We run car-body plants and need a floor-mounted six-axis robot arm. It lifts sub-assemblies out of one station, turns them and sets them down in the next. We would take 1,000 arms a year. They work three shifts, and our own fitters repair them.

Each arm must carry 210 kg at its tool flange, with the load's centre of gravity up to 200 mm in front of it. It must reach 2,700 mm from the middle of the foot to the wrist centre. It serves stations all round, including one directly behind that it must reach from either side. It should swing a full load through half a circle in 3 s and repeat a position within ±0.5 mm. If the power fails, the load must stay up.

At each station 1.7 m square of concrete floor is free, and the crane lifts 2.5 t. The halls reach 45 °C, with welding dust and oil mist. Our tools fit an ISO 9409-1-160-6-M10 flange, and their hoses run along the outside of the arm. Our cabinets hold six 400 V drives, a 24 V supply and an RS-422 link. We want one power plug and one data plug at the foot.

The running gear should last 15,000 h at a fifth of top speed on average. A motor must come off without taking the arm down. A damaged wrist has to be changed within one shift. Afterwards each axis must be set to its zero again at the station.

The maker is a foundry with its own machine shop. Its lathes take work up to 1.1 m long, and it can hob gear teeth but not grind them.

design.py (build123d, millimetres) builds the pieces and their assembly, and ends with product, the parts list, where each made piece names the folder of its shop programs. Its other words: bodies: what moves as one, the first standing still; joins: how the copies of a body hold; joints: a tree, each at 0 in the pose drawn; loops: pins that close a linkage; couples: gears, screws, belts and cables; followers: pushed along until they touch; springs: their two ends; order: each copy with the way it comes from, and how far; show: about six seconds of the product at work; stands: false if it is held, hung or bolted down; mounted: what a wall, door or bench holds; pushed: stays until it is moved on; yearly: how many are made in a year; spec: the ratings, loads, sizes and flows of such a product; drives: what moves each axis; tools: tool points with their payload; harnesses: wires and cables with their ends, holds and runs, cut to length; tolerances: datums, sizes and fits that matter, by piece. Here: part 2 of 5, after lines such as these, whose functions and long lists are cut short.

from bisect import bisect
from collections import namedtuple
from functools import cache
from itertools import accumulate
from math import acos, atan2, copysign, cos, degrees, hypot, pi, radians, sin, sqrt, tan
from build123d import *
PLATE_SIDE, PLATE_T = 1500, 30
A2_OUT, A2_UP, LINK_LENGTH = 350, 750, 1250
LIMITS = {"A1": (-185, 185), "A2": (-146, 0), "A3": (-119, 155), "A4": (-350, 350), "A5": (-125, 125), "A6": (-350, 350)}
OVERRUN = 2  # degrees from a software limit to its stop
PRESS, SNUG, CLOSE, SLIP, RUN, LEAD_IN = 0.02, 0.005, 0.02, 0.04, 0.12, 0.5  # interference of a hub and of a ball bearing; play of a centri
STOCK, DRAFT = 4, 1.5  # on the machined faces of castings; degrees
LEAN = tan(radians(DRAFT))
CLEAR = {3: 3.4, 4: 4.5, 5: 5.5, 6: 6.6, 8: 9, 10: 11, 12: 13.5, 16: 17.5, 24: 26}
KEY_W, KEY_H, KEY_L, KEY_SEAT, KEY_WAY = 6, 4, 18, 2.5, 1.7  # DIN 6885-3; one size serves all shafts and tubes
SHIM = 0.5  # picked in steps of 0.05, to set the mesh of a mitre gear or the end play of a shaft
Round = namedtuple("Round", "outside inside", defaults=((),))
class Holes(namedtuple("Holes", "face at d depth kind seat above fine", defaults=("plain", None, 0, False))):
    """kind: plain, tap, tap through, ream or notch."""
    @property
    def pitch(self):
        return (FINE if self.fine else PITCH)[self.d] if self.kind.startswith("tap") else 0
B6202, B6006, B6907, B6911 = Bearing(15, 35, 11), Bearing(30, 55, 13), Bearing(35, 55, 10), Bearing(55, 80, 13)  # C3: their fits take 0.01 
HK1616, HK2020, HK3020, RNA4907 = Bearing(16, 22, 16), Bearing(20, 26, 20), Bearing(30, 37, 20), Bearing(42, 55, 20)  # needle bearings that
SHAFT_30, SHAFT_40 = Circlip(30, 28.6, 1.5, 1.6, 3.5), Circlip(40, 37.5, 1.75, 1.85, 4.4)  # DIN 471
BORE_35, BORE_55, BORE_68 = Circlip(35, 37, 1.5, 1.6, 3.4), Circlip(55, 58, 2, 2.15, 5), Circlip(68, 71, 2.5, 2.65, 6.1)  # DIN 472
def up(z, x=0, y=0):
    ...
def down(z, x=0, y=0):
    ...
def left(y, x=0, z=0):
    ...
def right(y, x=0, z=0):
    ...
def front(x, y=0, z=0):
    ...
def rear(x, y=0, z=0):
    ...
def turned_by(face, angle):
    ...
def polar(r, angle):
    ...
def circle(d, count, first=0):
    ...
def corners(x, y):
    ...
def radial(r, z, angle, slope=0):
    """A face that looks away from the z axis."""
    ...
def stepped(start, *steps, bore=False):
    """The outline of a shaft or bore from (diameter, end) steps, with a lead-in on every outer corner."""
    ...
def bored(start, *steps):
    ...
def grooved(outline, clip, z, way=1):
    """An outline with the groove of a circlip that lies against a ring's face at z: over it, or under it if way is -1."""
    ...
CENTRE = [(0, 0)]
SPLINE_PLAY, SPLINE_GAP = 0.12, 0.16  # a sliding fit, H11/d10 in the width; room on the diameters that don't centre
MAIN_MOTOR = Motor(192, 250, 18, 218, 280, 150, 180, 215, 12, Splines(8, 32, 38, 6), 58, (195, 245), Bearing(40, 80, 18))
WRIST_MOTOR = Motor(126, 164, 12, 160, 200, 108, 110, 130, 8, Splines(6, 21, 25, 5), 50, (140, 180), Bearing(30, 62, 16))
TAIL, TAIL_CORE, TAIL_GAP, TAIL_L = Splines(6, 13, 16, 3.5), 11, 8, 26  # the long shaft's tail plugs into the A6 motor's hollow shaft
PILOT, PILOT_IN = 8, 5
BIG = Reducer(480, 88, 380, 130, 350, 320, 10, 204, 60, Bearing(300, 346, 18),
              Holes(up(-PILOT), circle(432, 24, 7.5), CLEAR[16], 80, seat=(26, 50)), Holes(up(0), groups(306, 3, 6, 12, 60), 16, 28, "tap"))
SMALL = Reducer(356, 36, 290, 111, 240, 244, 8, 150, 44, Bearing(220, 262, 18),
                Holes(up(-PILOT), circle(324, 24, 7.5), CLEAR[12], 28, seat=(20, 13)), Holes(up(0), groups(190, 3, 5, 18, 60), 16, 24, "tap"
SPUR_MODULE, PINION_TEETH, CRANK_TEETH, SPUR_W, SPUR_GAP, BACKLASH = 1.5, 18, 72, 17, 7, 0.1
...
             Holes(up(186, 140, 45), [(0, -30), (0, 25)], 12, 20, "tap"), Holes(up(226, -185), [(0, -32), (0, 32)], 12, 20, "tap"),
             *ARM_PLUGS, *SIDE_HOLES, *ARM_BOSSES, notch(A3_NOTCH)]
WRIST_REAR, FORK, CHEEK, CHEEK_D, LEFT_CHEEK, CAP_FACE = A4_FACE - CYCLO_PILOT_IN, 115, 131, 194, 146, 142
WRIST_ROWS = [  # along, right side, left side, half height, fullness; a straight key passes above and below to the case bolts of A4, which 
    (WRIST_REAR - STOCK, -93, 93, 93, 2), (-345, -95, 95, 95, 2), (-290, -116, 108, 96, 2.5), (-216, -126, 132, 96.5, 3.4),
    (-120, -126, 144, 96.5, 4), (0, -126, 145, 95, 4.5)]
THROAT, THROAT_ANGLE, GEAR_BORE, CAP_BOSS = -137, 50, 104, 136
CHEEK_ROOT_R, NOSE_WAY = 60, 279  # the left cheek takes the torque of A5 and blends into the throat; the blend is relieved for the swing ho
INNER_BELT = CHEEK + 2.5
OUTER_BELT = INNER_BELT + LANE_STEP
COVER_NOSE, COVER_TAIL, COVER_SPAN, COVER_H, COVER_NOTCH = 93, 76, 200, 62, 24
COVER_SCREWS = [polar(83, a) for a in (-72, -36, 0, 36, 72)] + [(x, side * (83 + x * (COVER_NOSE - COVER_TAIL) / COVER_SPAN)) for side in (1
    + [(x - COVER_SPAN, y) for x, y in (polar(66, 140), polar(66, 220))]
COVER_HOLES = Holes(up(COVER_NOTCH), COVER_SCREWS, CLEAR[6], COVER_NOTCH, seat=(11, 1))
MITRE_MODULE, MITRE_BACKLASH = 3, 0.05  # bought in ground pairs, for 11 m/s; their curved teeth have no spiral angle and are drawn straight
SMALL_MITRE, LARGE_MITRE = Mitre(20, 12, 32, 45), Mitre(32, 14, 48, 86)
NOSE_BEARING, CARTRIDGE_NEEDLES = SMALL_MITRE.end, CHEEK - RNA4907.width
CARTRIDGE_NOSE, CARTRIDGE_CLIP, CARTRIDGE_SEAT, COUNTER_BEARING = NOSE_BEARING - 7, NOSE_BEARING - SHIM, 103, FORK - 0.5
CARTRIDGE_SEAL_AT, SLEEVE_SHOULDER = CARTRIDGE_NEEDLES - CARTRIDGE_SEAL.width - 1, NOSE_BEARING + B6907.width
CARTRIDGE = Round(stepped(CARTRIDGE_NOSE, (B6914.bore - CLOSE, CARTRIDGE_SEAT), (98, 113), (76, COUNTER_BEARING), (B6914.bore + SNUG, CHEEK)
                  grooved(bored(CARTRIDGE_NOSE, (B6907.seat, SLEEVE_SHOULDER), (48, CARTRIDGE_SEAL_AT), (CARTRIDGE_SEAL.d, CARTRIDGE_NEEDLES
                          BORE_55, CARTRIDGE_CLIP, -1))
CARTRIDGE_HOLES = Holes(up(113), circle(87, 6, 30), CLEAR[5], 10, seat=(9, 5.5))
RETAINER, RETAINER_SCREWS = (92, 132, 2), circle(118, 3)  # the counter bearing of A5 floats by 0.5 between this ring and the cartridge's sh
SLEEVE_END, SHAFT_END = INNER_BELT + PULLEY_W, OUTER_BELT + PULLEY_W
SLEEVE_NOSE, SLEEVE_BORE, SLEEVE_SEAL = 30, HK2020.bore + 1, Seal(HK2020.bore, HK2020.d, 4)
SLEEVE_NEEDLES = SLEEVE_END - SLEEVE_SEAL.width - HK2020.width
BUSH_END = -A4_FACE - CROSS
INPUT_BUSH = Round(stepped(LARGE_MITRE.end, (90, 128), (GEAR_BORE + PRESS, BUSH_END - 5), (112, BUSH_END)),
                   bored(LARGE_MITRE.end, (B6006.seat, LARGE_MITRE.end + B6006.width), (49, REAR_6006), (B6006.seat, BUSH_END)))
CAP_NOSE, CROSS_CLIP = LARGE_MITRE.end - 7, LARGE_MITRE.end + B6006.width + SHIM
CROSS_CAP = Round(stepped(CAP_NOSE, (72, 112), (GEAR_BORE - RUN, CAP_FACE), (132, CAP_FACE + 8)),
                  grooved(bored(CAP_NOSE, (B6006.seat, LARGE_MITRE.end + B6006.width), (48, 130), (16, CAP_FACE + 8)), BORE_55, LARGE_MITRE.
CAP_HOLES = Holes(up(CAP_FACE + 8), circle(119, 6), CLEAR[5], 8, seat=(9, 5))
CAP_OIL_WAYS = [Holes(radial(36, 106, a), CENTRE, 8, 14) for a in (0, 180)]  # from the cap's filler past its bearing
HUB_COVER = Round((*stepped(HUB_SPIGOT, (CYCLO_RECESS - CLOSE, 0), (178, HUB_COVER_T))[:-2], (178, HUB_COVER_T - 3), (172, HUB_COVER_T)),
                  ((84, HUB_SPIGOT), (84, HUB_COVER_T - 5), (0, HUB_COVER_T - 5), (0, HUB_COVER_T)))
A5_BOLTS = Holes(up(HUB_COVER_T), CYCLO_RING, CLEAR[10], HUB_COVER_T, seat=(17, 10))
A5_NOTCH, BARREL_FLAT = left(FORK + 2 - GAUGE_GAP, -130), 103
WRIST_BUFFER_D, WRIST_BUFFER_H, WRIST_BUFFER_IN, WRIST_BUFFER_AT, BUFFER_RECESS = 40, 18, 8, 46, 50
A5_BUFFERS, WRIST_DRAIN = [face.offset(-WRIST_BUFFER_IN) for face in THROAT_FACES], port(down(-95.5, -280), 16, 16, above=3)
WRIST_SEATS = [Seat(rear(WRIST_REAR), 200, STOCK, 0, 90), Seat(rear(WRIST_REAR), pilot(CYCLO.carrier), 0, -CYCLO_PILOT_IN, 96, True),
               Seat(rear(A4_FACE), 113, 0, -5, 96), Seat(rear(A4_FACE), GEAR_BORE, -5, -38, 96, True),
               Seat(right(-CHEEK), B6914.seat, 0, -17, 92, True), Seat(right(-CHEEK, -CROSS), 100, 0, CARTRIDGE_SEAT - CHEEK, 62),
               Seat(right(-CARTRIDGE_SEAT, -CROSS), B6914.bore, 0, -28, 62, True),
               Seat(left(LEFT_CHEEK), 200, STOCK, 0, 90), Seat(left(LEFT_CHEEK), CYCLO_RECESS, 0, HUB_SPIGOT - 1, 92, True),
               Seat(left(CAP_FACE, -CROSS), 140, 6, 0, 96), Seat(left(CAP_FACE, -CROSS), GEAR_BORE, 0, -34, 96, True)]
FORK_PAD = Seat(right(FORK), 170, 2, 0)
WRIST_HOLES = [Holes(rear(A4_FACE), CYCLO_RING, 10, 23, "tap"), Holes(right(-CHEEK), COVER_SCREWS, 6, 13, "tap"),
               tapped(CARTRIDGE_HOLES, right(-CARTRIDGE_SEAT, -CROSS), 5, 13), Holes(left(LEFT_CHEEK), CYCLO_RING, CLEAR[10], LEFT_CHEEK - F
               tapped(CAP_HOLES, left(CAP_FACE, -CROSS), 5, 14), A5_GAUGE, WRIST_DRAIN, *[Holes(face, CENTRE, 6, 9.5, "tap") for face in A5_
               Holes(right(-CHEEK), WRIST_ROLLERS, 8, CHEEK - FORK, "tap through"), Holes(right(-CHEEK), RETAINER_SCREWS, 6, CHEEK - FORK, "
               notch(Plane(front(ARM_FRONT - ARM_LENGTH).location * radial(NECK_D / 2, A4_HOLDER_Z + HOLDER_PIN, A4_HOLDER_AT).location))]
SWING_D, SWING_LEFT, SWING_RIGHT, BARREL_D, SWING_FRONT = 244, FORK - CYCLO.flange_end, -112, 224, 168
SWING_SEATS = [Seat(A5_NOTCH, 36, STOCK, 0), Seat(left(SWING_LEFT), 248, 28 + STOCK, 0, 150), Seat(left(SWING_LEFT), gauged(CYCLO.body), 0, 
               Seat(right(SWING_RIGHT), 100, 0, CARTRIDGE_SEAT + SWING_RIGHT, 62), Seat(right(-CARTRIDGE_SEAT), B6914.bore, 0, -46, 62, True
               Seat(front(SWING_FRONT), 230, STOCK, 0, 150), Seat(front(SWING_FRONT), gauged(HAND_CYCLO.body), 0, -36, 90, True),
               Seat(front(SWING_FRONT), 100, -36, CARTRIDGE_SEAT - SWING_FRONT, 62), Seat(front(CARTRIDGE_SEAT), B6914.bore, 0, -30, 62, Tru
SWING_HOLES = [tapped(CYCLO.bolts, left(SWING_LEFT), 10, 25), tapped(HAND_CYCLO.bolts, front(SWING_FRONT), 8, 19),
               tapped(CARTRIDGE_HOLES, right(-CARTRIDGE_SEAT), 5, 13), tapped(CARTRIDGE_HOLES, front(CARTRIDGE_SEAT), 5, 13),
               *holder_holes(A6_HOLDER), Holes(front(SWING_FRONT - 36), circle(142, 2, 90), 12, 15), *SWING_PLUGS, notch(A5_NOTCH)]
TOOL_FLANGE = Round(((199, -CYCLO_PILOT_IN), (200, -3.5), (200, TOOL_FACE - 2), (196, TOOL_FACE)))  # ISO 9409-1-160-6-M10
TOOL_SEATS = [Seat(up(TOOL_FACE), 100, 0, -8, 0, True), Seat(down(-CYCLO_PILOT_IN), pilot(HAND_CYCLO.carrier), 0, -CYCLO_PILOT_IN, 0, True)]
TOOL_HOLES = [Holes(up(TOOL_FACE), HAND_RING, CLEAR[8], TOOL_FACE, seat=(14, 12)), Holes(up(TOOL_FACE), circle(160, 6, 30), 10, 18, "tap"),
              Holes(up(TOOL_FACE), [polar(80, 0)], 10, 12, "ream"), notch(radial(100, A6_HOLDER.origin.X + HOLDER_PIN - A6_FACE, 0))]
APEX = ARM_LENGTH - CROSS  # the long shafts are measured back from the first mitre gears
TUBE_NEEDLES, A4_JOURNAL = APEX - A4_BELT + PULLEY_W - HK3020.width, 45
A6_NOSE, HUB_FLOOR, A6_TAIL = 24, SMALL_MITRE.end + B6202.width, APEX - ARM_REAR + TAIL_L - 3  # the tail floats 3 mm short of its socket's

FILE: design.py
TAIL_FLOORS = [[Plane(Rot(0, 0, a) * Plane((TAIL_CORE / 2, side * (TAIL.width - SPLINE_PLAY + TAIL_GAP) / 2, A6_TAIL - TAIL_L / 2), (0, 0, 1), (1, 0, 0)).location) for side in (1, -1)]
               for a in range(0, 360, 360 // TAIL.teeth)]  # a milled gap on each side of each spline
A4_TUBE_KEYS, A5_TUBE_KEYS = (BUSH_END + 50, APEX - A4_BELT + A4_SCREWS), (LARGE_MITRE.end - 10, APEX - A5_BELT + A5_SCREWS - 5)
A6_SHAFT_KEYS = (SMALL_MITRE.end - 10,)
CROSS_SHAFT = Round(grooved(stepped(-CROSS_CLIP - 5, (B6006.bore + SNUG, -HUB_FLOOR), (34, 20), (HK2020.bore, SHAFT_END)), SHAFT_30, -CROSS_CLIP, -1))
CROSS_SHAFT_KEYS = (10 - LARGE_MITRE.end, OUTER_BELT + 13)
A5_INPUT_BORE = 17
A5_SHAFT = Round(stepped(-75, (A5_INPUT_BORE + PRESS, CYCLO.length - FORK), (22, 20), (HK2020.bore, SHAFT_END)))
A5_SHAFT_KEYS = (-58, OUTER_BELT + 13)


# ================================================================ features
def polygon(face, points):
    """A third number at a corner is its radius."""
    with BuildSketch(face) as outline:
        with BuildLine():
            Polyline(*[p[:2] for p in points], close=True)
        make_face()
        for x, y, radius in (p for p in points if len(p) == 3):
            fillet(outline.vertices().sort_by_distance((x, y, 0))[0], radius)
    return outline.sketch


def turn(points, face=Plane.XY, mode=Mode.ADD, arc=360):
    """Revolves an outline of (diameter, height) about the normal of a face."""
    outline = polygon(Plane(face.origin, face.x_dir, -face.y_dir), [(d / 2, *rest) for d, *rest in points])
    return revolve(outline, Axis(face.origin, face.z_dir), arc, mode=mode)


def turn_round(piece):
    bore = piece.inside or ((0, piece.outside[0][1]), (0, piece.outside[-1][1]))
    turn(list(dict.fromkeys([*piece.outside, *bore[::-1]])))


def disc(face, d, low, high, bore=0, at=CENTRE, mode=Mode.ADD):
    with BuildSketch(face.offset(low)) as outline:
        with Locations(*at):
            Circle(d / 2)
            if bore:
                Circle(bore / 2, mode=Mode.SUBTRACT)
    return extrude(outline.sketch, high - low, dir=face.z_dir, mode=mode)


def pocket(face, d, low, high, bore=0, at=CENTRE):
    disc(face, d, low, high, bore, at, Mode.SUBTRACT)


def pad(face, width, height, low, high, radius=0, at=CENTRE, mode=Mode.ADD, taper=0):
    with BuildSketch(face.offset(low)) as outline:
        with Locations(*at):
            RectangleRounded(width, height, radius) if radius else Rectangle(width, height)
    return extrude(outline.sketch, high - low, taper=taper, mode=mode)


def slab(face, points, low, high, mode=Mode.ADD):
    return extrude(polygon(face.offset(low), points), high - low, dir=face.z_dir, mode=mode)


def hexagon(flats, low, high, mode=Mode.ADD):
    slab(Plane.XY, circle(flats / cos(pi / 6), 6), low, high, mode)


def sector(face, bore, d, low, high, middle, arc):
    turn([(bore, low), (d, low), (d, high), (bore, high)], turned_by(face, middle - arc / 2), arc=arc)


def fan(face, bore, d, arc):
    """A piece of a ring, about x."""
    with BuildSketch(face) as outline:
        Circle(d / 2)
        Circle(bore / 2, mode=Mode.SUBTRACT)
        Polygon((0, 0), polar(d, -arc / 2), polar(d, arc / 2), align=None, mode=Mode.INTERSECT)
    return outline.sketch


def cutter(points):
    with BuildPart() as tool:
        turn([(0, points[0][1]), *points, (0, points[-1][1])])
    return tool.part.solid()


def drill(*patterns):
    """Holes with their counterbores; under a thread the core hole goes 3 pitches deeper."""
    tools = []
    for h in patterns:
        mouth = [(h.seat[0], h.above), (h.seat[0], -h.seat[1]), (h.d, -h.seat[1])] if h.seat else [(h.d, h.above)]
        if h.kind == "notch":
            mouth = [(d, (d - NOTCH_D) / 2 - 0.05) for d in (NOTCH_D + 2, h.d)]
        core = [(h.d - h.pitch, -h.depth), (h.d - h.pitch, -h.depth - 3 * h.pitch)] if h.kind == "tap" else []
        tool = cutter([*mouth, (h.d, -h.depth), *core])
        tools += [tool.moved(h.face.location * Pos(x, y)) for x, y in h.at]
    add(tools, mode=Mode.SUBTRACT, clean=False)


def machine(*seats):
    """Faces and bores; a bore that fits has a lead-in."""
    for s in seats:
        mouth = [(s.d + 2 * LEAD_IN, s.top), (s.d, s.top - LEAD_IN)] if s.fit else [(s.d, s.top + 1)]
        add(cutter([*mouth, (s.d, s.bottom)]).moved(s.face.location), mode=Mode.SUBTRACT, clean=False)


def diameter_at(outline, z):
    return next(a[0] for a, b in zip(outline, outline[1:]) if a[1] <= z < b[1])


def key_face(d, z):
    """The floor of a key seat in a shaft."""
    return Plane((round(d) / 2 - KEY_SEAT, 0, z), (0, 0, 1), (1, 0, 0))


def key_seats(outline, heights):
    for z in heights:
        with BuildSketch(key_face(diameter_at(outline, z), z)) as seat:
            SlotOverall(KEY_L, KEY_W)
        extrude(seat.sketch, KEY_H, mode=Mode.SUBTRACT)


def keyway(bore, low, high):
    reach = bore / 2 + KEY_WAY
    pad(Plane.XY, reach, KEY_W, low, high, at=[(reach / 2, 0)], mode=Mode.SUBTRACT)


def spline_outline(shaft, play=0, gap=0):
    """The straight-sided spline of a motor."""
    half, root, tip = (shaft.width - play) / 2, (shaft.root - gap) / 2, (shaft.d - gap) / 2
    tooth = [(r, side * degrees(atan2(half, sqrt(r * r - half * half)))) for r, side in ((root, -1), (tip, -1), (tip, 1), (root, 1))]
    return [polar(r, a + 360 * k / shaft.teeth) for k in range(shaft.teeth) for r, a in tooth]


def oval(face, nose, tail, span):
    """Two circles, the second at x = -span, and their tangents."""
    a = degrees(acos((tail - nose) / span))
    (x0, y0), (x1, y1) = polar(nose, a), polar(tail, a)
    with BuildSketch(face) as outline:
        with BuildLine():
            ThreePointArc((x0, -y0), (nose, 0), (x0, y0))
            Line((x0, y0), (x1 - span, y1))
            ThreePointArc((x1 - span, y1), (-span - tail, 0), (x1 - span, -y1))
            Line((x1 - span, -y1), (x0, -y0))
        make_face()
    return outline.sketch


def section(x, y0, y1, half, n, one_side):
    """A full ellipse across x: y0 to y1 wide, half high on each side of the parting, from which it leans in."""
    y, wide, edges, count = (y0 + y1) / 2, (y1 - y0) / 2, [], 20
    lean = LEAN * half
    for high in (half,) if one_side else (half, -half):
        turns = [k * pi / 400 for k in range(401)]
        rise = [abs(sin(t)) ** (2 / n) if 0 < k < 400 else 0 for k, t in enumerate(turns)]
        fine = [Vector(x, y + (wide - lean * r) * copysign(abs(cos(t)) ** (2 / n), cos(t)), high * r) for t, r in zip(turns, rise)]
        run = [0, *accumulate((b - a).length for a, b in zip(fine, fine[1:]))]
        spots = [(bisect(run, s := run[-1] * k / count) - 1, s) for k in range(1, count)]
        points = [fine[0], *(fine[i] + (fine[i + 1] - fine[i]) * ((s - run[i]) / (run[i + 1] - run[i])) for i, s in spots), fine[-1]]
        ways = [Vector(0, -lean, way * high).normalized() * (run[-1] / count) for way in (1, -1)]
        edges.append(Edge.make_spline(points, ways, parameters=list(range(count + 1)), scale=False))
    return Wire(edges + [Edge.make_line((x, y0, 0), (x, y1, 0))] * one_side)


def even(rows, count=26):
    """Rows at even steps, on curves that pass through the given ones without overshoot."""
    steps = [hypot(b[0] - a[0], max(abs(v - u) for u, v in zip(a[1:4], b[1:4]))) for a, b in zip(rows, rows[1:])]
    rates = [[(v - u) / h for u, v in zip(a, b)] for a, b, h in zip(rows, rows[1:], steps)]
    slopes = [rates[0], *([2 * p * q / (p + q) if p * q > 0 else 0 for p, q in zip(a, b)] for a, b in zip(rates, rates[1:])), rates[-1]]
    for i in range(count):
        s, k = i * sum(steps) / (count - 1), 0
        while k < len(steps) - 1 and s > steps[k]:
            s, k = s - steps[k], k + 1
        t, h = s / steps[k], steps[k]
        yield [(1 + 2 * t) * (1 - t) ** 2 * a + t * (1 - t) ** 2 * h * p + t * t * (3 - 2 * t) * b + t * t * (t - 1) * h * q
               for a, b, p, q in zip(rows[k], rows[k + 1], slopes[k], slopes[k + 1])]


def body(rows, at, one_side=False, count=26):
    """A smooth solid along the x of a plane, through rows (x, y0, y1, half height, fullness)."""
    return Solid.make_loft([at * section(*row, one_side) for row in even(rows, count)])


def involute(module, teeth, backlash, low, high, count=6):
    """Radius and half angle of a tooth, from one radius to another."""
    base, roll = module * teeth / 2 * cos(radians(20)), lambda a: tan(a) - a
    half = (pi / 2 - backlash / module) / teeth + roll(radians(20))
    return [(r, half - roll(acos(min(base / r, 1)))) for r in (low + (high - low) * k / (count - 1) for k in range(count))]


def spur_teeth(teeth, low, high, module=SPUR_MODULE):
    """Cuts the gaps of a spur gear; a tooth lies on x."""
    r = module * teeth / 2
    flank = involute(module, teeth, BACKLASH, r - 1.25 * module, r + 1.05 * module)
    one, other = [polar(q, degrees(a)) for q, a in flank], [polar(q, 360 / teeth - degrees(a)) for q, a in flank]
    with BuildSketch(up(low)) as gap:
        with BuildLine():
            Spline(*one)
            Polyline(one[-1], polar(r + 2 * module, 180 / teeth), other[-1])
            Spline(*other)
            Line(one[0], other[0])
        make_face()
    tool = extrude(gap.sketch, high - low, dir=(0, 0, 1), mode=Mode.PRIVATE)
    with PolarLocations(0, teeth):
        add(tool, mode=Mode.SUBTRACT)


def mitre_point(gear, height, scale=1):
    """Diameter and z of a point on a mitre gear's back cone, at a height over the pitch cone; the apex is the origin."""
    r = MITRE_MODULE * gear.teeth / 2
    return round(2 * (r + height * sqrt(0.5)) * scale, 3), round((r - height * sqrt(0.5)) * scale, 3)


def mitre_toe(gear):
    return 1 - gear.face * sqrt(2) / (MITRE_MODULE * gear.teeth)


def mitre_flank(gear, count=7):
    """Half width and height over the pitch cone of a tooth gap at its large end."""
    teeth = gear.teeth * sqrt(2)
    r = MITRE_MODULE * teeth / 2
    flank = involute(MITRE_MODULE, teeth, MITRE_BACKLASH, r - 1.25 * MITRE_MODULE, r + 1.1 * MITRE_MODULE, count)
    return [(q * sin(pi / teeth - a), q * cos(pi / teeth - a) - r) for q, a in flank]


def mitre_blank(gear, shaft, bore):
    """The turned outline of a mitre gear, with (diameter, end) steps behind it and through it."""
    toe, tip, under = mitre_toe(gear), MITRE_MODULE, -1.6 * MITRE_MODULE
    dish, back = mitre_point(gear, under, toe), mitre_point(gear, under)
    return Round((mitre_point(gear, tip, toe), mitre_point(gear, tip), back, (shaft[0][0], back[1]), *stepped(back[1], *shaft)[2:]),
                 (mitre_point(gear, tip, toe), dish, *bored(dish[1], *bore)))


def mitre_teeth(gear):
    """Cuts the gaps of a straight mitre gear; a gap lies on x."""
    r, ends = MITRE_MODULE * gear.teeth / 2, []
    for scale in (mitre_toe(gear) - 0.05, 1.05):
        one, other = ([(side * u * scale, h * scale) for u, h in mitre_flank(gear)] for side in (1, -1))
        with BuildSketch(Plane((r * scale, 0, r * scale), (0, -1, 0), (1, 0, 1))) as gap:
            with BuildLine():
                Spline(*one)
                Line(one[-1], other[-1])
                Spline(*other)
                Line(one[0], other[0])
            make_face()
        ends.append(gap.sketch)
    tool = loft(ends, ruled=True, mode=Mode.PRIVATE)
    with PolarLocations(0, gear.teeth):
        add(tool, mode=Mode.SUBTRACT)


# ================================================================ floor plate and base
def make_floor_plate():
    with BuildPart() as plate:
        pad(Plane.XY, PLATE_SIDE, PLATE_SIDE, 0, PLATE_T, 4)
        chamfer(plate.edges().group_by(Axis.Z)[-1], PLATE_EDGE)
        drill(*PLATE_HOLES)
    return plate.part


def base_relief():
    with BuildPart() as underside:  # ribbed
        turn([(0, -STOCK), (400, -STOCK), (396, SUMP - 26), (376, SUMP - 16), (0, SUMP - 16)])
        turn([(436, -STOCK), (800, -STOCK), (784, FOOT_EDGE - TROUGH_T, 12), (570, FOOT_EDGE - TROUGH_T, 60), (440, 54, 10)])
        with BuildPart():
            turn([(868, -STOCK), (984, -STOCK), (980, 26), (912, 66), (890, 66), (880, 56)])
            pad(Plane.XY, 980, 860, -STOCK, 80, at=[(30, 0)], mode=Mode.INTERSECT)
            pad(up(30, BOX_WALL), 200, 2 * BOX_Y + ENTRY_D + 20, 0, 50, mode=Mode.SUBTRACT)
            pad(turned_by(Plane.XY, 45), 1100, 230, 4, 80, mode=Mode.SUBTRACT)
            pad(turned_by(Plane.XY, -45), 1100, 230, 4, 80, mode=Mode.SUBTRACT)
            pocket(Plane.XY, 76, -STOCK, 10, at=FOOT_BOLTS + circle(960, 4, 45))
        for angle in (0, 45, 90, 135):
            pad(turned_by(Plane.XY, angle), 200, BASE_RIB, -STOCK, 80, at=circle(610, 2), mode=Mode.SUBTRACT)
    return underside.part


def stop_lug():
    middle, shoulder = turned_by(Plane.XY, STOP_AT + 180), STOP_TOP - DRAG_T - 12
    with BuildPart() as lug:
        turn([(430, 130), (STOP_D, BASE_TOP - 24), (STOP_D, STOP_TOP), (STOP_CLEAR, STOP_TOP), (STOP_CLEAR, BASE_TOP - 6, 5), (430, BASE_TOP - 6)],
             turned_by(middle, -STOP_ROOT_ARC / 2), arc=STOP_ROOT_ARC)
        for side in (1, -1):
            flank = Plane(middle.location * radial(0, 0, side * STOP_ARC / 2).location)
            slab(flank, [(0, STOP_TOP + 1), (0, shoulder, 22), (side * 104, BASE_TOP - 6), (side * 140, BASE_TOP - 6), (side * 140, STOP_TOP + 1)], 0, STOP_D, Mode.SUBTRACT)
    return lug.part


@cache
def base_casting():
    lip = BAND_LOW - 2 * BAND_SLOPE * 26
    with BuildPart() as base:
        turn([(0, -STOCK), (FOOT_D, -STOCK), (FOOT_D - 2, FOOT_EDGE - 4), (FOOT_D - 8, FOOT_EDGE + 3), (902, FOOT_TOP - 2), (896, FOOT_TOP),
              (BAND_LOW, FOOT_TOP), (lip, FOOT_TOP + 26), (856, FOOT_TOP + 26), (848, 58), (832, 41), (804, FOOT_EDGE), (580, FOOT_EDGE), (456, 72), (438, 92),
              (434, BASE_TOP - 70), (480, BASE_TOP - 44), (478, BASE_TOP + STOCK), (BIG.body - 2 * STOCK, BASE_TOP + STOCK), (BIG.body - 2 * STOCK, BASE_TOP - 39),
              (396, BASE_TOP - 57), (396, SUMP + 10), (376, SUMP), (0, SUMP)])
        add(stop_lug())
        turn([(896, FOOT_TOP - 8), (896, FOOT_TOP - 1), (920, FOOT_TOP - 1), (1004, 52), (1004, FOOT_EDGE)], turned_by(Plane.XY, 2.5), arc=5)  # rib on the front of the foot
        for side in (1, -1):
            slab(front(0), [(side * FOOT_FLATS / 2, FOOT_TOP), (side * (FOOT_FLATS / 2 + 3), -STOCK), (side * 520, -STOCK), (side * 520, FOOT_TOP)], -300, 300, Mode.SUBTRACT)
        for angle in range(45, 360, 90):
            loft([polygon(turned_by(up(z), angle), [(530, -123 - k), (445 - k, -96 - k, 22), (455 - k, 0), (445 - k, 96 + k, 22), (530, 123 + k)])
                  for z, k in ((FOOT_EDGE, 0), (FOOT_TOP + 1, 2))], ruled=True, mode=Mode.SUBTRACT)
        slab(Plane.XY, [(-520, -206), (-408, -206), (-440, -110), (-450, 0), (-440, 110), (-408, 206), (-520, 206)], -STOCK, 60)
        pad(up(0, BOX_WALL + 6), 40, 412, -STOCK, BOX_WALL_TOP, 6)
        slab(rear(BOX_WALL), [(-40, 4 - BOX_WALL_TOP), (-16, -A1_NOTCH.origin.Z - STOCK), (16, -A1_NOTCH.origin.Z - STOCK), (40, 4 - BOX_WALL_TOP)], -24, 2)
        pad(rear(BOX_WALL), 600, 600, 0, 80, mode=Mode.SUBTRACT)
        add(base_relief(), mode=Mode.SUBTRACT)
        for face in BOX_FACES:
            pocket(face, ENTRY_D, -90, 10, at=[BOX_ENTRY])
    return base.part


def make_base():
    with BuildPart() as base:
        add(base_casting())
        machine(*BASE_SEATS)
        drill(*BASE_HOLES)
    return base.part


def make_band_half():
    out, rise = 2 * BAND_T / hypot(1, BAND_SLOPE), BAND_T * BAND_SLOPE / hypot(1, BAND_SLOPE)
    with BuildPart() as band:
        turn([(BAND_LOW, FOOT_TOP), (BAND_LOW + out, FOOT_TOP + rise), (BAND_HIGH + out, BAND_TOP + rise), (BAND_HIGH, BAND_TOP)],
             turned_by(Plane.XY, -BAND_ARC / 2), arc=BAND_ARC)
        drill(*BAND_HOLES)
    return band.part


@cache
def box_casting(stock=2):
    top = BOX_DEEP + stock
    with BuildPart() as room:
        pad(Plane.XY, BOX_W - 14, BOX_H - 14, BOX_FLOOR, top, 8)
        pad(Plane.XY, 32, 32, BOX_FLOOR, top, 10, corners(BOX_W / 2 - 5, BOX_H / 2 - 5), Mode.SUBTRACT)
        fillet(room.edges().group_by(Axis.Z)[0], 3)
    with BuildPart() as box:
        pad(Plane.XY, BOX_W + 6, BOX_H + 6, -stock, top, 14, taper=1.2)
        add(room.part, mode=Mode.SUBTRACT)
        pocket(Plane.XY, ENTRY_D, -stock, BOX_FLOOR, at=[BOX_ENTRY])
    return box.part


def make_box():
    with BuildPart() as box:
        add(box_casting())
        pad(Plane.XY, 2 * BOX_W, 2 * BOX_H, 0, BOX_DEEP, mode=Mode.INTERSECT)
        drill(*BOX_HOLES, *BOX_FLOOR_HOLES)
    return box.part


def make_box_gasket():
    with BuildPart() as gasket:
        pad(Plane.XY, BOX_W, BOX_H, 0, GASKET_T, 11)
        pad(Plane.XY, BOX_W - 16, BOX_H - 16, 0, GASKET_T, 36, mode=Mode.SUBTRACT)
        pocket(Plane.XY, CLEAR[6], 0, GASKET_T, at=BOX_LID)
    return gasket.part


def lid_plate():
    pad(Plane.XY, BOX_W, BOX_H, 0, LID_T, 11)
    pocket(Plane.XY, CLEAR[6], 0, LID_T, at=BOX_LID)


def make_power_lid():
    with BuildPart() as lid:
        lid_plate()
        pad(up(0, 0, SOCKET_Y), *POWER_CUTOUT, 0, LID_T, 3, mode=Mode.SUBTRACT)  # for a size 24 B bulkhead housing
        pocket(up(0, 0, SOCKET_Y), 4, 0, LID_T, at=POWER_SCREWS)
    return lid.part


def make_data_lid():
    with BuildPart() as lid:
        lid_plate()
        pocket(up(0, 0, SOCKET_Y), DATA_CUTOUT, 0, LID_T)  # for an M23 panel socket
        pocket(up(0, 0, SOCKET_Y), 3, 0, LID_T, at=DATA_SCREWS)
    return lid.part

@cache
def trailing_casting():
    bore, inner, web = DRAG_BORE - 2 * DRAG_STOCK, 2 * HUB_R + 8, 2 * A1_BUFFER_R
    with BuildPart() as ring:
        turn([(bore, -DRAG_STOCK), (DRAG_RING, -DRAG_STOCK), (DRAG_RING - 1.5, DRAG_T), (bore + 1.5, DRAG_T)])
        extrude(fan(up(-DRAG_STOCK), inner - 8, STOP_D, DRAG_ARC), DRAG_STOCK + DRAG_T, taper=DRAFT)
        extrude(fan(up(DRAG_T), web - 18, web + 18, DRAG_ARC - 6), DRAG_H - DRAG_T, taper=DRAFT)
        for side in (1, -1):
            extrude(fan(turned_by(up(DRAG_T), side * (DRAG_ARC / 2 - 3.5)), inner, DRAG_D - 4, 6.4), DRAG_H - DRAG_T, taper=DRAFT)
    return ring.part


def make_trailing_stop():
    with BuildPart() as ring:
        add(trailing_casting())
        machine(*DRAG_SEATS)
    return ring.part


# ================================================================ rotating column
def tower(wall=0):
    """The column's tower, or the room inside it."""
    rows = [(z, x0 + wall * (1 + 1.3 * (z > 620)), x1 - wall * (1.5 if z > 880 or 480 < z < 620 else 1.1), y - TOWER_Y - 2 * wall, n)
            for z, x0, x1, y, n in TOWER_ROWS if z <= TOWER_ROWS[-1][0] - wall]
    rows[0] = (rows[0][0] + wall * 0.8, *rows[0][1:])
    return body(rows, Plane((0, TOWER_Y + wall, 0), (0, 0, 1), (0, 1, 0)), one_side=True)


def motor_well(wall=0):
    slab(Plane.XY, [(104 + wall, 0), (104 + wall, 180 + wall, 30 + wall), (-180 - wall, 180 + wall, 150 + wall), (-180 - wall, 0)], DECK, 1000, Mode.SUBTRACT)


def tower_bosses():
    return [TOWER_BOSSES.face.location * Pos(*at) * cutter([(62, -20), (56, 0)]) for at in TOWER_BOSSES.at]


def tower_ear():
    """Reaches from the tower over the A2 reducer, and backs the block buffer."""
    hub, seat, top, back = turned_by(A2_HUB, FORWARD_AT), -BLOCK_BUFFER[2] / 2, FORWARD_R + BLOCK_BUFFER[0] / 2, -BLOCK_BUFFER[2] / 2 - EAR_T
    with BuildPart() as ear:
        slab(hub, [(226, seat), (top, seat, 3), (top - 2, seat - 22, 20), (FORWARD_R - 4, back, 4), (206, back)], -150, -HUB_FACE)
        turn([(0, -150), (440, -150), (2 * top + 12, -TOWER_Y - 16), (2 * top + 12, -HUB_FACE), (STOP_CLEAR, -HUB_FACE), (STOP_CLEAR, -TOWER_Y), (0, -TOWER_Y)], A2_HUB, Mode.INTERSECT)
    return ear.part


@cache
def column_casting():
    a2, under = left(0, A2_OUT, A2_UP), DECK - COLUMN_WALL
    cheek, inner, seat = -BALANCE_Y + BLOCK_SPAN, -BALANCE_Y - BLOCK_SPAN, TRUNNION[1] - BLOCK_DROP + STOCK
    with BuildPart() as room:
        add(tower(COLUMN_WALL))
        pocket(a2, TUNNEL_D + 2 * COLUMN_WALL, 0, 400)
        pocket(Plane.XY, 2 * SKIRT_D, SKIRT_Z, DECK + 2)
        motor_well(COLUMN_WALL)
        pocket(Plane.XY, 2 * HUB_R - 6, DECK, DECK + COLUMN_WALL)
        pad(CONDUIT_EXIT, *[side + 2 * EXIT_RIM for side in EXIT_SIZE], TOWER_Y, TOWER_Y + 2 * COLUMN_WALL, EXIT_R + EXIT_RIM, mode=Mode.SUBTRACT)
    with BuildPart() as column:
        turn([(0, SKIRT_Z), (SKIRT_D - 6, SKIRT_Z), (SKIRT_D, SKIRT_Z + 3), (SKIRT_D, SKIRT_Z + 11), (SKIRT_D - 8, SKIRT_Z + 14), (DRUM_D + 6, SKIRT_Z + 17), (DRUM_D, DECK), (0, DECK)])
        fillet([e for e in column.edges().filter_by(GeomType.CIRCLE) if e.radius < DRUM_D / 2 + 4], 5)
        # the apron sweeps up from the skirt to the outer cheek of the counterbalance
        sweep_under = [(-440, under - 2, 14), (-150, under - 2, 150), (-20, SKIRT_Z + 1, 150), (70, SKIRT_Z + 1), (70, SKIRT_Z + 13)]
        slab(right(0), [*sweep_under, (-15, SKIRT_Z + 18, 140), (-145, DECK + 1, 160), (-440, DECK + 1)], 84, cheek)
        slab(right(0), [*sweep_under[1:], (-10, SKIRT_Z + 24, 140), (-140, 450, 300), (-250, seat), (-420, seat), (-446, under - 2, 30)], cheek - BLOCK_T / 2, cheek + BLOCK_T / 2)
        slab(right(0), [(-164, DECK - 4), (-176, 536), (-244, seat), (-420, seat), (-436, DECK - 4)], inner - BLOCK_T / 2, inner + BLOCK_T / 2)
        slab(right(0), [(-100, DECK - 1), (-170, SADDLE), (-410, SADDLE), (-432, DECK - 4), *SADDLE_FOOT], 152, cheek)
        slab(right(0), [(-160, DECK - 4), (-170, SADDLE), (-410, SADDLE), (-432, DECK - 4)], inner, 152)
        slab(right(0), BRIDGE, -TOWER_Y - 6, inner)
        slab(radial(188, DECK - 4, 229), [(-88, 0), (84, 0), (84, 8), (0, 52, 200), (-88, 128)], -13, 13)  # gusset on the hub
        slab(right(0), BRIDGE_ROOM, -TOWER_Y - 7, inner - BLOCK_T / 2, Mode.SUBTRACT)
        add(tower())
        disc(a2, 462, A2_FACE - PILOT_IN - STOCK, TOWER_Y + 6)
        add([tower_ear(), *tower_bosses()])
        # the pedestal of A2's rear buffer, tied to the tower
        slab(turned_by(A2_HUB, BACK_AT), [(BACK_R + u, MAIN_BUFFER_H / 2 + v) for u, v in ((-36, 0), (36, 0), (36, 50), (6, 84), (-36, 50))], -BACK_Y - 33, -BACK_Y + 35)
        pad(right(0, 202, DECK + 26), 22, 60, -TOWER_Y - 2, -BACK_Y)
        pad(front(DRUM_D / 2, 0, (SKIRT_Z + DECK) / 2), 10, DECK - SKIRT_Z - 12, -6, 8, 4)  # rib on the drum
        pad(CHEEK_BOSS.face, 116, 46, -12, 0, 22)
        pad(A1_GAUGE, 50, 32, -GAUGE_T, GAUGE_STOCK, 12, at=[(10, 0)])
        turn([(0, -STOCK - 2), (30, -STOCK - 2), (24, STOCK), (0, STOCK)], A2_NOTCH)
        add(room.part, mode=Mode.SUBTRACT)
        turn([(0, SKIRT_Z), (DRUM_D + 6, SKIRT_Z), (DRUM_D - 22, SKIRT_Z + 14), (DRUM_D - 28, under - 6), (DRUM_D - 40, under), (0, under)], mode=Mode.SUBTRACT)
        disc(Plane.XY, 2 * HUB_R, A1_FACE - PILOT_IN - STOCK, under + 1)
        for side in (1, -1):  # the lugs of A1's buffers, each braced by the deck, the guard wall and a gusset
            lug, near, out = turned_by(up(A1_BUFFER_Z - MAIN_BUFFER_D / 2), STOP_AT + side * A1_BUFFER_AT), side * MAIN_BUFFER_H / 2, GUARD_D / 2 - 10
            plate = [(170, near), (out, near), (out - 4, near + side * A1_LUG_T)]
            slab(lug, [*plate, (170, near + side * A1_LUG_T)], 0, under + 1 - lug.origin.Z)
            slab(lug, [*plate, (130, side * 138)], 0, COLUMN_WALL)
        guard, inside = turned_by(up(A1_BUFFER_Z - MAIN_BUFFER_D / 2), STOP_AT - GUARD_ARC / 2), GUARD_D - 2 * GUARD_T
        with BuildSketch(guard) as wall:
            with BuildLine():
                arcs = [CenterArc((0, 0), d / 2, 0, GUARD_ARC) for d in (inside, GUARD_D)]
                Line(arcs[0] @ 1, arcs[1] @ 1)
                ramps = [TangentArc(arc @ 0, polar(arc.radius - 28, -22), tangent=(0, -1)) for arc in arcs]
                Line(ramps[0] @ 1, ramps[1] @ 1)
            make_face()
        extrude(wall.sketch, under + 1 - guard.origin.Z, dir=(0, 0, 1))
        # wells of the two motors
        turn([(0, 0), (MOTOR_RECESS_D, 0), (MOTOR_RECESS_D, WELL_FLOOR), (WELL_D - 4, WELL_FLOOR), (WELL_D, WELL_FLOOR + 2), (WELL_D, DECK), (0, DECK)], mode=Mode.SUBTRACT)
        motor_well()
        turn([(0, 0), (MOTOR_RECESS_D, 0), (MOTOR_RECESS_D, TUNNEL_FLOOR), (TUNNEL_D - 8, TUNNEL_FLOOR), (TUNNEL_D, TUNNEL_FLOOR + 4), (TUNNEL_D, 400), (0, 400)], a2, Mode.SUBTRACT)
        # cable ways: to both motors, through the deck, a hand hole behind, and out under the shoulder
        pad(radial(0, A1_FACE + 191, A1_CLOCK + 90), 100, 140, 150, 212, 40, mode=Mode.SUBTRACT)
        slab(Plane.XY, [(*polar(r, a), 20) for r, a in ((340, 188), (350, 165), (338, 140), (240, 136), (240, 192))], under - 2, DECK + 8, Mode.SUBTRACT)
        pad(left(0, -282, DECK + 66), 110, 100, 20, 70, 24, mode=Mode.SUBTRACT)
        pad(rear(-340, -25, 520), 80, 90, 0, 90, 34, mode=Mode.SUBTRACT)
        pad(Plane(a2.location * radial(0, 216, A2_CLOCK + 90).location), 100, 104, 150, 205, 24, mode=Mode.SUBTRACT)
        pad(CONDUIT_EXIT, *EXIT_SIZE, 20, 70, EXIT_R, mode=Mode.SUBTRACT)
    return column.part


def make_column():
    with BuildPart() as column:
        add(column_casting())
        machine(*COLUMN_SEATS)
        pocket(Plane.XY, 2 * HUB_R + 10, A1_FACE - PILOT, DRAG_SHOULDER, DRAG_SEAT)
        for face in PEDESTALS:
            pad(face, 220, 50, 0, STOCK + 1, mode=Mode.SUBTRACT)
        drill(*COLUMN_HOLES)
    return column.part


# ================================================================ link arm
def link_beam(wall=0):
    rows = [(z, y0 + wall, y1 - wall, half - wall, 8) for z, y0, y1, half in LINK_ROWS if not wall or z <= LINK_LENGTH]
    return body(rows, Plane((0, 0, 0), (0, 0, 1), (-1, 0, 0)), count=20 if wall else 44)


def link_lugs():
    """Where the lugs stand that meet the buffers of A3."""
    ends = [Pos(0, 0, LINK_LENGTH) * Rot(0, limit + way * OVERRUN - 90, 0) * face.location for face, limit, way in zip(A3_BUFFERS, LIMITS["A3"][::-1], (1, -1))]
    return [(place * Pos(0, 0, BUFFER_H + LUG_D / 2)).position for place in ends]


@cache
def link_casting():
    hub, elbow = left(0), left(0, 0, LINK_LENGTH)
    with BuildPart() as room:
        add(link_beam(LINK_WALL))
        split(bisect_by=front(EYE_WAY_WALL))
        for p in link_lugs():
            pad(right(0, 0, p.Z), 400, RIB_T, 150, -RIB_END, mode=Mode.SUBTRACT)
            turn([(0, 150), (LUG_FOOT, 150), (LUG_FOOT, 204), (50, 228), (0, 228)], right(0, p.X, p.Z), Mode.SUBTRACT)
    with BuildPart() as beam:
        add(link_beam())
        add(room.part, mode=Mode.SUBTRACT)
        pocket(right(0, 0, CORE_HOLE_AT), 50, 150, 220)
        slab(front(0), [(-60, -85), (HUB_BACK - 22, -85, 30), (-372, 12), (-372, -120), (-60, -120)], -260, 260, Mode.SUBTRACT)
        with BuildPart(mode=Mode.SUBTRACT) as eye_way:
            slab(right(0), [(-260, 96), (-118, 56, 50), (-118, -120), (-260, -120)], -HUB_BACK + 14, 440)
            fillet(eye_way.edges().group_by(Axis.Y)[-1].sort_by(Axis.Z)[-1], EYE_WAY_R)
        pocket(elbow, CUP_D, -400, CUP_FLOOR)
    with BuildPart() as link:
        add(beam.part)
        turn([(0, HUB_FACE + STOCK), (HUB_D, HUB_FACE + STOCK), (HUB_D, -146, 90), (414, HUB_BACK, 16), (0, HUB_BACK)], hub)
        disc(elbow, 290, CUP_FLOOR, A3_FACE + PILOT_IN + STOCK)
        turn([(0, -150), (110, -150), (124, -165), (120, PIN_FACE + 12), (92, PIN_FACE - STOCK), (0, PIN_FACE - STOCK)], left(0, *BALANCE_PIN))
        for face in LINK_PADS:
            pad(face, 132, 30, -LINK_PAD_T, 0, 12)
        for p in link_lugs():
            turn([(0, 132), (LUG_D, 132), (LUG_D, 177, 8), (LUG_FOOT, 201), (0, 201)], right(0, p.X, p.Z))
        turn([(STOP_CLEAR, -HORN_TIP), (HORN_D, -HORN_TIP), (HORN_D, 60, 30), (HUB_D - 30, 140), (HUB_D - 30, 2 - HUB_FACE), (STOP_CLEAR, 2 - HUB_FACE)],
             turned_by(right(0), HORN_AT), arc=HORN_ARC)
        pad(turned_by(A2_GAUGE, A2_GAUGE_AT), 30, 50, -GAUGE_T, GAUGE_STOCK, 10, at=[(0, -10)])
        slab(turned_by(right(BACK_Y), HEEL_AT), [(225, 0), (BACK_R + MAIN_BUFFER_D / 2, 0, 4), (BACK_R + MAIN_BUFFER_D / 2, -30, 14), (200, -112)], -HEEL_W / 2, HEEL_W / 2)
        slab(A3_GAUGE, [(-70, -30), (18, -16, 14), (18, 16, 14), (-90, 30)], -GAUGE_T, GAUGE_STOCK)
        turn([(0, 0), (BIG.body - 2 * STOCK, 0), (BIG.body - 2 * STOCK, -96), (436, -108, 10), (436, -142, 60), (392, HUB_BACK + 14, 8), (0, HUB_BACK + 14)], hub, Mode.SUBTRACT)
        pocket(elbow, 80, CUP_FLOOR - 1, 0)
        disc(left(0, *BALANCE_PIN), 56, HUB_BACK + 10, -152)
    return link.part


def make_link_arm():
    with BuildPart() as link:
        add(link_casting())
        machine(*LINK_SEATS)
        drill(*LINK_HOLES)
    return link.part


# ================================================================ forearm
def arm_shell(wall=0):
    return body([(x, z0 + wall, z1 - wall, half - wall, n) for x, z0, z1, half, n in ARM_ROWS], right(0), count=14)


def arm_bosses():
    return [ARM_MEDALLION.location * cutter([(116, -24), (110, 0, 3)]), *[h.face.location * cutter([(38, -56), (32, 0, 2)]) for h in ARM_BOSSES]]


@cache
def arm_casting():
    with BuildPart() as room:
        add(arm_shell(ARM_WALL))
        pad(front(0), 600, 800, ARM_REAR + 30, ARM_FRONT - 36, mode=Mode.INTERSECT)
        pad(front(BULKHEAD), 600, 800, 0, BULKHEAD_T, mode=Mode.SUBTRACT)
        slab(left(0), [(-125, -200), (160, -200), (160, 160, 90), (-125, 160)], A3_MOTOR_Y - 22, 200, Mode.SUBTRACT)
        slab(right(0), [(-125, 200), (170, 200), (170, -170, 100), (-125, -170)], 27, 200, Mode.SUBTRACT)
        pocket(ARM_BULKHEAD, A4_BOSS, 0, BULKHEAD - A4_BEARING)
        turn([(0, -19), (76, -19), (60, 0), (0, 0)], SEAL_BOSS, Mode.SUBTRACT)
        pocket(right(0), 320, 50, 200)  # walls round the oil room and the motor's well
        pocket(left(0), 286, 56, 200)
    with BuildPart() as arm:
        add(arm_shell())
        turn([(0, 0), (ELBOW_D - 30, 0), (ELBOW_D + 4, 50), (ELBOW_D, -ELBOW_FACE + STOCK), (0, -ELBOW_FACE + STOCK)], right(0))
        turn([(0, 0), (304, 0), (296, 84), (0, 84)], left(0))
        slab(Plane.XY, [(183, A3_NOTCH.origin.Y - STOCK, 6), (238, A3_NOTCH.origin.Y - STOCK, 6), (238, -60), (150, -60), (150, -120), (183, -120)], A3_BUFFERS[0].origin.Z, A3_BUFFERS[1].origin.Z)
        pad(up(0, 140, 45), 64, 110, 60, 186, 8)  # seats for the extra load
        pad(up(0, -185), 56, 104, 170, 226, 8)
        pad(ARM_CLAMPS[2], 104, 36, -44, 0, 8)
        pad(ARM_SIDE, SIDE_COVER[0] + 4, SIDE_COVER[1] + 4, -16, STOCK, SIDE_COVER[2] + 2)
        add(arm_bosses())
        add(room.part, mode=Mode.SUBTRACT)
        turn([(0, 0), (PINION_WAY - 2 * STOCK, 0), (PINION_WAY - 2 * STOCK, 38), (250, 38), (254, 60), (296, 64), (296, 108), (SMALL.body - 2 * STOCK, 115), (SMALL.body - 2 * STOCK, 150), (0, 150)], right(0), Mode.SUBTRACT)
        turn([(0, 0), (SEAL_WAY, 0), (SEAL_WAY, A3_MOTOR_Y + STOCK), (262, A3_MOTOR_Y + STOCK), (276, 140), (0, 140)], left(0), Mode.SUBTRACT)
        pocket(ARM_NOSE, ROOT_SPIGOT - 2 * STOCK, -40, STOCK + 1)
        pad(ARM_BACK, 112, 440, -34, -REAR_WALL, 40, mode=Mode.SUBTRACT)
        pocket(ARM_BACK, PULLEY_WAY, -34, STOCK + 1, at=MOTOR_AT[:2])
        pocket(ARM_BACK, WRIST_MOTOR.spigot - 2 * STOCK, -34, STOCK + 1)
        pocket(ARM_BULKHEAD, TUBE_WAY, -22, 22)
        pad(ARM_SIDE, *WINDOW[:2], -44, STOCK + 1, WINDOW[2], mode=Mode.SUBTRACT)
        pocket(ARM_BULKHEAD, 28, -22, 1, at=MOTOR_AT[:2])
    return arm.part


def make_forearm():
    with BuildPart() as arm:
        add(arm_casting())
        pad(ARM_BACK, 300, 600, 0, STOCK + 1, mode=Mode.SUBTRACT)
        pad(ARM_SIDE, SIDE_COVER[0] + 8, SIDE_COVER[1] + 8, 0, STOCK + 1, mode=Mode.SUBTRACT)
        pad(*A3_LAND, 0, STOCK + 1, mode=Mode.SUBTRACT)
        machine(*ARM_SEATS, PINION_SEAL_SEAT, A4_BEARING_SEAT)
        drill(*ARM_HOLES)
    return arm.part


def motor_plate(axis):
    bore = PLATE_BORES[axis]
    with BuildPart() as plate:
        pad(Plane.XY, *MOTOR_PLATE[:2], 0, MOTOR_PLATE_T, MOTOR_PLATE[2])
        turn_round(Round(stepped(bore[0][1], (PLATE_NOSE, 1))))
        add(cutter(bore), mode=Mode.SUBTRACT)
        with BuildSketch():
            with Locations(*PLATE_SCREWS):
                SlotOverall(PLATE_SLOT, CLEAR[8], rotation=90)
        extrude(amount=MOTOR_PLATE_T, mode=Mode.SUBTRACT)
        drill(MOTOR_PLATE_HOLES)
    return plate.part


def make_a4_motor_plate():
    return motor_plate("A4")


def make_a5_motor_plate():
    return motor_plate("A5")


def make_side_cover():
    with BuildPart() as cover:
        pad(Plane.XY, *SIDE_COVER[:2], 0, SIDE_COVER_T, SIDE_COVER[2])
        pocket(Plane.XY, CLEAR[5], 0, SIDE_COVER_T, at=SIDE_SCREWS)
    return cover.part


def make_side_gasket():
    with BuildPart() as gasket:
        pad(Plane.XY, *SIDE_COVER[:2], 0, GASKET_T, SIDE_COVER[2])
        pad(Plane.XY, *WINDOW[:2], 0, GASKET_T, WINDOW[2], mode=Mode.SUBTRACT)
        pocket(Plane.XY, CLEAR[5], 0, GASKET_T, at=SIDE_SCREWS)
    return gasket.part


# ================================================================ wrist
def round_piece(outline, *holes, keys=(), keyed_bore=0):
    with BuildPart() as piece:
        turn_round(outline)
        key_seats(outline.outside, keys)
        if keyed_bore:
            keyway(keyed_bore, outline.outside[0][1], outline.outside[-1][1])
        if holes:
            drill(*holes)
    return piece.part


def make_wrist_root():
    with BuildPart() as root:
        turn_round(ROOT)
        machine(holder_seat(A4_HOLDER))
        drill(*ROOT_HOLES)
    return root.part


def fork_gap(grow=0):
    """The room in which the swing housing turns."""
    apex, reach = THROAT - grow / sin(radians(THROAT_ANGLE)), 140
    heel = apex - reach / tan(radians(THROAT_ANGLE))
    with BuildPart() as gap:
        slab(left(0), [(apex, 0, 12), (heel, reach), (reach, reach), (reach, -reach), (heel, -reach)], -FORK - 3 * grow, FORK + 2 + 4 * grow)
        if not grow:
            fillet([e for e in gap.edges().group_by(Axis.Y)[-1] if e.center().X < apex], CHEEK_ROOT_R)
            disc(left(0), NOSE_WAY, 0, FORK + 2)
    add(gap.part, mode=Mode.SUBTRACT)


@cache
def wrist_casting():
    cross = left(0, -CROSS)
    with BuildPart() as room:
        add(body([(x, y0 + 15, y1 - 15, half - 15, n) for x, y0, y1, half, n in WRIST_ROWS[1:5]], Plane.XY, count=8))
        fork_gap(16)
        pocket(cross, 116, -140, -78)
        pocket(cross, CAP_BOSS, 110, 160)
    with BuildPart() as wrist:
        add(body(WRIST_ROWS, Plane.XY, count=36))
        extrude(oval(right(-80), CHEEK_D / 2, COVER_TAIL + 3, COVER_SPAN), CHEEK + STOCK - 80)
        turn([(0, 100), (CHEEK_D, 100), (CHEEK_D, 136), (CHEEK_D - 12, LEFT_CHEEK + STOCK), (0, LEFT_CHEEK + STOCK)], left(0))
        disc(cross, CAP_BOSS, 80, CAP_FACE + STOCK)
        fork_gap()
        disc(left(FORK), FORK_PAD.d - 6, -2, 4)
        add(room.part, mode=Mode.SUBTRACT)
        turn([(0, -140), (62, -140), (62, 26), (GEAR_BORE + 3, 32), (GEAR_BORE + 3, 109), (96, 109), (96, 160), (0, 160)], cross, Mode.SUBTRACT)
        for face in A5_BUFFERS:
            turn([(0, -16), (BUFFER_RECESS - 6, -16), (BUFFER_RECESS + 12, -6), (0, -6)], face)
            pocket(face, BUFFER_RECESS, 0, WRIST_BUFFER_IN + 1)
        pocket(left(0), 92, -160, 160)
        pocket(rear(WRIST_REAR), 96, -50, STOCK + 1)
    return wrist.part

def make_wrist_body():
    with BuildPart() as wrist:
        add(wrist_casting())
        pad(right(-CHEEK), 800, 300, 0, STOCK + 1, mode=Mode.SUBTRACT)
        machine(*WRIST_SEATS, FORK_PAD)
        pocket(rear(WRIST_REAR), NECK_D + 20, -NECK_L, 0, NECK_D)
        drill(*WRIST_HOLES)
    return wrist.part


@cache
def swing_casting():
    with BuildPart() as room:
        turn([(0, 120), (182, 120), (182, 50), (204, 40), (204, 0), (150, -42), (136, -84), (0, -84)], left(0))
        with BuildPart():
            turn([(0, 20), (130, 20), (184, 100), (176, 118), (126, 118), (120, 84), (0, 84)], front(0))
            pocket(left(30), 400, 0, 100)
        pocket(front(0), 100, 75, 140)
        pocket(right(0), 100, 59, 120)
    with BuildPart() as swing:
        turn([(0, SWING_LEFT + STOCK), (SWING_D, SWING_LEFT + STOCK), (SWING_D, -8), (180, -48), (166, SWING_RIGHT), (0, SWING_RIGHT)], left(0))
        fillet([e for e in swing.edges().filter_by(GeomType.CIRCLE) if e.arc_center.Y < 0], 12)
        turn([(0, 20), (160, 20), (BARREL_D - 4, 100), (BARREL_D, 106), (BARREL_D, 130), (BARREL_D - 10, 134), (BARREL_D - 10, 138), (BARREL_D - 4, 141),
              (BARREL_D - 4, 144), (212, 146), (212, SWING_FRONT + STOCK), (0, SWING_FRONT + STOCK)], front(0))
        for side in (1, -1):
            pad(right(0, 126, side * (BARREL_FLAT + 6)), 108, 12, -60, 60, mode=Mode.SUBTRACT)
        slab(Plane.XY, [(-118, 50), (-136, 76), (-136, A5_NOTCH.origin.Y + STOCK), (-118, A5_NOTCH.origin.Y + STOCK)], -10, 10)  # nose for the notch of A5
        add(room.part, mode=Mode.SUBTRACT)
        turn([(0, 60), (62, 60), (62, CARTRIDGE_SEAT + STOCK), (92, CARTRIDGE_SEAT + STOCK), (92, 136), (152, 136), (152, 180), (0, 180)], front(0), Mode.SUBTRACT)
        pocket(right(0), 62, 40, 120)
    return swing.part


def make_swing_housing():
    with BuildPart() as swing:
        add(swing_casting())
        machine(*SWING_SEATS)
        drill(*SWING_HOLES)
    return swing.part


COVER_ROWS = [(0, 0), (12, 0.7), (27, 2), (41, 5), (52, 11), (59, 20), (COVER_H, 30)]  # height, step in
COVER_ROOM = [(0, 20), (46, 24), (56, 32)]


def cover_room(stock=2):
    with BuildPart() as room:
        loft([oval(up(z or -stock), COVER_NOSE - step, COVER_TAIL - step - 5, COVER_SPAN + 12) for z, step in COVER_ROOM], ruled=True)
        for (x, y), side, top in zip(WRIST_ROLLERS, (-1, 1), (COVER_ROOM[-1][0], ROLLER_L + 2)):
            turn([(0, -stock), (ROLLER_D + 10, -stock), (ROLLER_D + 8, top), (0, top)], up(0, x + side * ROLLER_THROW, y))
    return room.part


@cache
def cover_casting(stock=2):
    with BuildPart() as recess:
        with BuildSketch(up(COVER_NOTCH, 10)):
            SlotCenterToCenter(20, 13)
        extrude(amount=COVER_H, taper=-2)
    with BuildPart() as cover:
        loft([oval(up(z or -stock), COVER_NOSE - step, COVER_TAIL - step, COVER_SPAN) for z, step in COVER_ROWS])
        pad(up(COVER_H, -150), 130, 64, 0, 1.5, 6, taper=10)  # seat of the rating plate
        add(cover_room(stock), mode=Mode.SUBTRACT)
        with Locations(*[Pos(x, y) * Rot(0, 0, degrees(atan2(y, max(x, 0) + min(x + COVER_SPAN, 0)))) for x, y in COVER_SCREWS]):
            add(recess.part, mode=Mode.SUBTRACT)
    return cover.part


def make_belt_cover():
    with BuildPart() as cover:
        add(cover_casting())
        pad(down(0), 800, 300, 0, STOCK, mode=Mode.SUBTRACT)
        drill(COVER_HOLES)
    return cover.part


def make_cover_gasket():
    with BuildPart() as gasket:
        extrude(oval(Plane.XY, COVER_NOSE, COVER_TAIL, COVER_SPAN), GASKET_T)
        extrude(oval(Plane.XY, COVER_NOSE - 18, COVER_TAIL - 18, COVER_SPAN), GASKET_T, mode=Mode.SUBTRACT)
        pocket(Plane.XY, CLEAR[6], 0, GASKET_T, at=COVER_SCREWS)
    return gasket.part


def make_bearing_retainer():
    with BuildPart() as retainer:
        add(ring(*RETAINER))
        pocket(Plane.XY, CLEAR[6], 0, RETAINER[2], at=RETAINER_SCREWS)
    return retainer.part


def make_hub_cover():
    return round_piece(HUB_COVER, A5_BOLTS)


def make_cross_cap():
    return round_piece(CROSS_CAP, CAP_HOLES, *CAP_OIL_WAYS)


def make_input_bush():
    return round_piece(INPUT_BUSH)


def make_cartridge():
    return round_piece(CARTRIDGE, CARTRIDGE_HOLES)


def make_tool_flange():
    with BuildPart() as flange:
        turn_round(TOOL_FLANGE)
        machine(*TOOL_SEATS)
        drill(*TOOL_HOLES)
    return flange.part


def make_gauge_cartridge():
    with BuildPart() as piece:
        turn_round(GAUGE)
        pad(Plane.XY, GAUGE_SPOT, GAUGE_SLOT_W, GAUGE_SLOT_FLOOR, GAUGE_TOP, mode=Mode.SUBTRACT)
    return piece.part


def feeler(reach):
    """A pin with a pointed tip, and a groove for a clip under the cartridge and one over the spring."""
    d, tip = FEELER_D - CLOSE, FEELER_LIFT - reach
    grooves = [p for z in CLIP_AT for p in ((d, z), (CLIP_BORE, z), (CLIP_BORE, z + CLIP_GROOVE), (d, z + CLIP_GROOVE))]
    return Round(((1, tip), (d, tip + 2.5), *grooves, (d, GAUGE_TOP - 1.5), (d - 1, GAUGE_TOP - 1)))


FEELER, LONG_FEELER = feeler(GAUGE_REACH), feeler(A4_HOLDER_R + GAUGE_T - NECK_D / 2)


def make_feeler():
    return round_piece(FEELER)


def make_long_feeler():
    return round_piece(LONG_FEELER)


def make_gauge_holder():
    with BuildPart() as holder:
        pad(Plane.XY, HOLDER_W, HOLDER_ENDS[1] - HOLDER_ENDS[0], 0, GAUGE_T, 8, at=[(0, sum(HOLDER_ENDS) / 2)])
        drill(*HOLDER_HOLES)
    return holder.part


# ================================================================ gears, pulleys and shafts
SMALL_MITRE_BLANK = mitre_blank(SMALL_MITRE, [(SMALL_MITRE.hub, SMALL_MITRE.end - 3), (22, SMALL_MITRE.end - SHIM)], [(B6202.bore - PRESS, SMALL_MITRE.end - SHIM)])
SLEEVE_MITRE_BLANK = mitre_blank(SMALL_MITRE, [(40, SMALL_MITRE.end - SHIM)], [(SLEEVE_NOSE - PRESS, SMALL_MITRE.end - SHIM)])
LARGE_MITRE_BLANK = mitre_blank(LARGE_MITRE, [(LARGE_MITRE.hub, HUB_FLOOR + 8), (40, LARGE_MITRE.end - SHIM)], [(B6202.seat, HUB_FLOOR), (B6006.bore - PRESS, LARGE_MITRE.end - SHIM)])
SLEEVE = Round(stepped(A6_NOSE, (SLEEVE_NOSE + SNUG, NOSE_BEARING), (B6907.bore + SNUG, SLEEVE_SHOULDER), (RNA4907.bore, INNER_BELT), (B6907.bore + SNUG, SLEEVE_END)),
               bored(A6_NOSE, (SLEEVE_BORE, SLEEVE_NEEDLES), (HK2020.d, SLEEVE_END)))
SLEEVE_KEYS = (*A6_SHAFT_KEYS, INNER_BELT + 13)


def mitre_gear(gear, blank, bore):
    with BuildPart() as wheel:
        add(round_piece(blank, keyed_bore=bore))
        mitre_teeth(gear)
    return wheel.part


def make_small_mitre():
    return mitre_gear(SMALL_MITRE, SMALL_MITRE_BLANK, B6202.bore)


def make_sleeve_mitre():
    return mitre_gear(SMALL_MITRE, SLEEVE_MITRE_BLANK, SLEEVE_NOSE)


def make_large_mitre():
    return mitre_gear(LARGE_MITRE, Round(LARGE_MITRE_BLANK.outside, grooved(LARGE_MITRE_BLANK.inside, BORE_35, SMALL_MITRE.end, -1)), B6006.bore)


def make_mitre_sleeve():
    return round_piece(SLEEVE, keys=SLEEVE_KEYS)


def make_input_pinion():
    with BuildPart() as pinion:
        turn_round(PINION)
        slab(Plane.XY, spline_outline(MAIN_MOTOR.shaft), 0, PINION_RELIEF, Mode.SUBTRACT)
        spur_teeth(PINION_TEETH, PINION_END - SPUR_W, PINION_END)
    return pinion.part


def pulley_d(teeth):
    return round(teeth * BELT_PITCH / pi - 2 * BELT_LINE, 2)


def pulley_blank(teeth, bore, start=0, before=(), after=()):
    """The flared flange starts at z = 0; before and after: the (diameter, end) steps of a hub on either side."""
    d = pulley_d(teeth)
    hub = (*stepped(start, *before)[:-2], (before[-1][0], 0)) if before else ()
    outside = (*hub, (d + 7, 0), (d + 7, PULLEY_FLANGE - 0.5), (d, PULLEY_FLANGE), *stepped(PULLEY_FLANGE, (d, PULLEY_W), *after)[2:])
    return Round(outside, bored(start, (bore, outside[-1][1])))


def set_screws(d, bore, z):
    """One on the key and one on the shaft."""
    return [Holes(radial(d / 2, z, a), CENTRE, 5, (d - bore) / 2 + 0.5, "tap through") for a in (0, 90)]


SHAFT_PULLEY, SLEEVE_PULLEY = pulley_blank(SMALL_TEETH, HK2020.bore - PRESS), pulley_blank(SMALL_TEETH, B6907.bore - PRESS)
A4_PULLEY = pulley_blank(LARGE_TEETH, A4_JOURNAL + CLOSE, A4_BELT - A4_BEARING - B6911.width, before=[(B6911.bore + SNUG, A4_BELT - A4_BEARING), (62, 0)])
A5_PULLEY = pulley_blank(LARGE_TEETH, HK3020.bore + CLOSE, after=[(46, A5_HUB)])
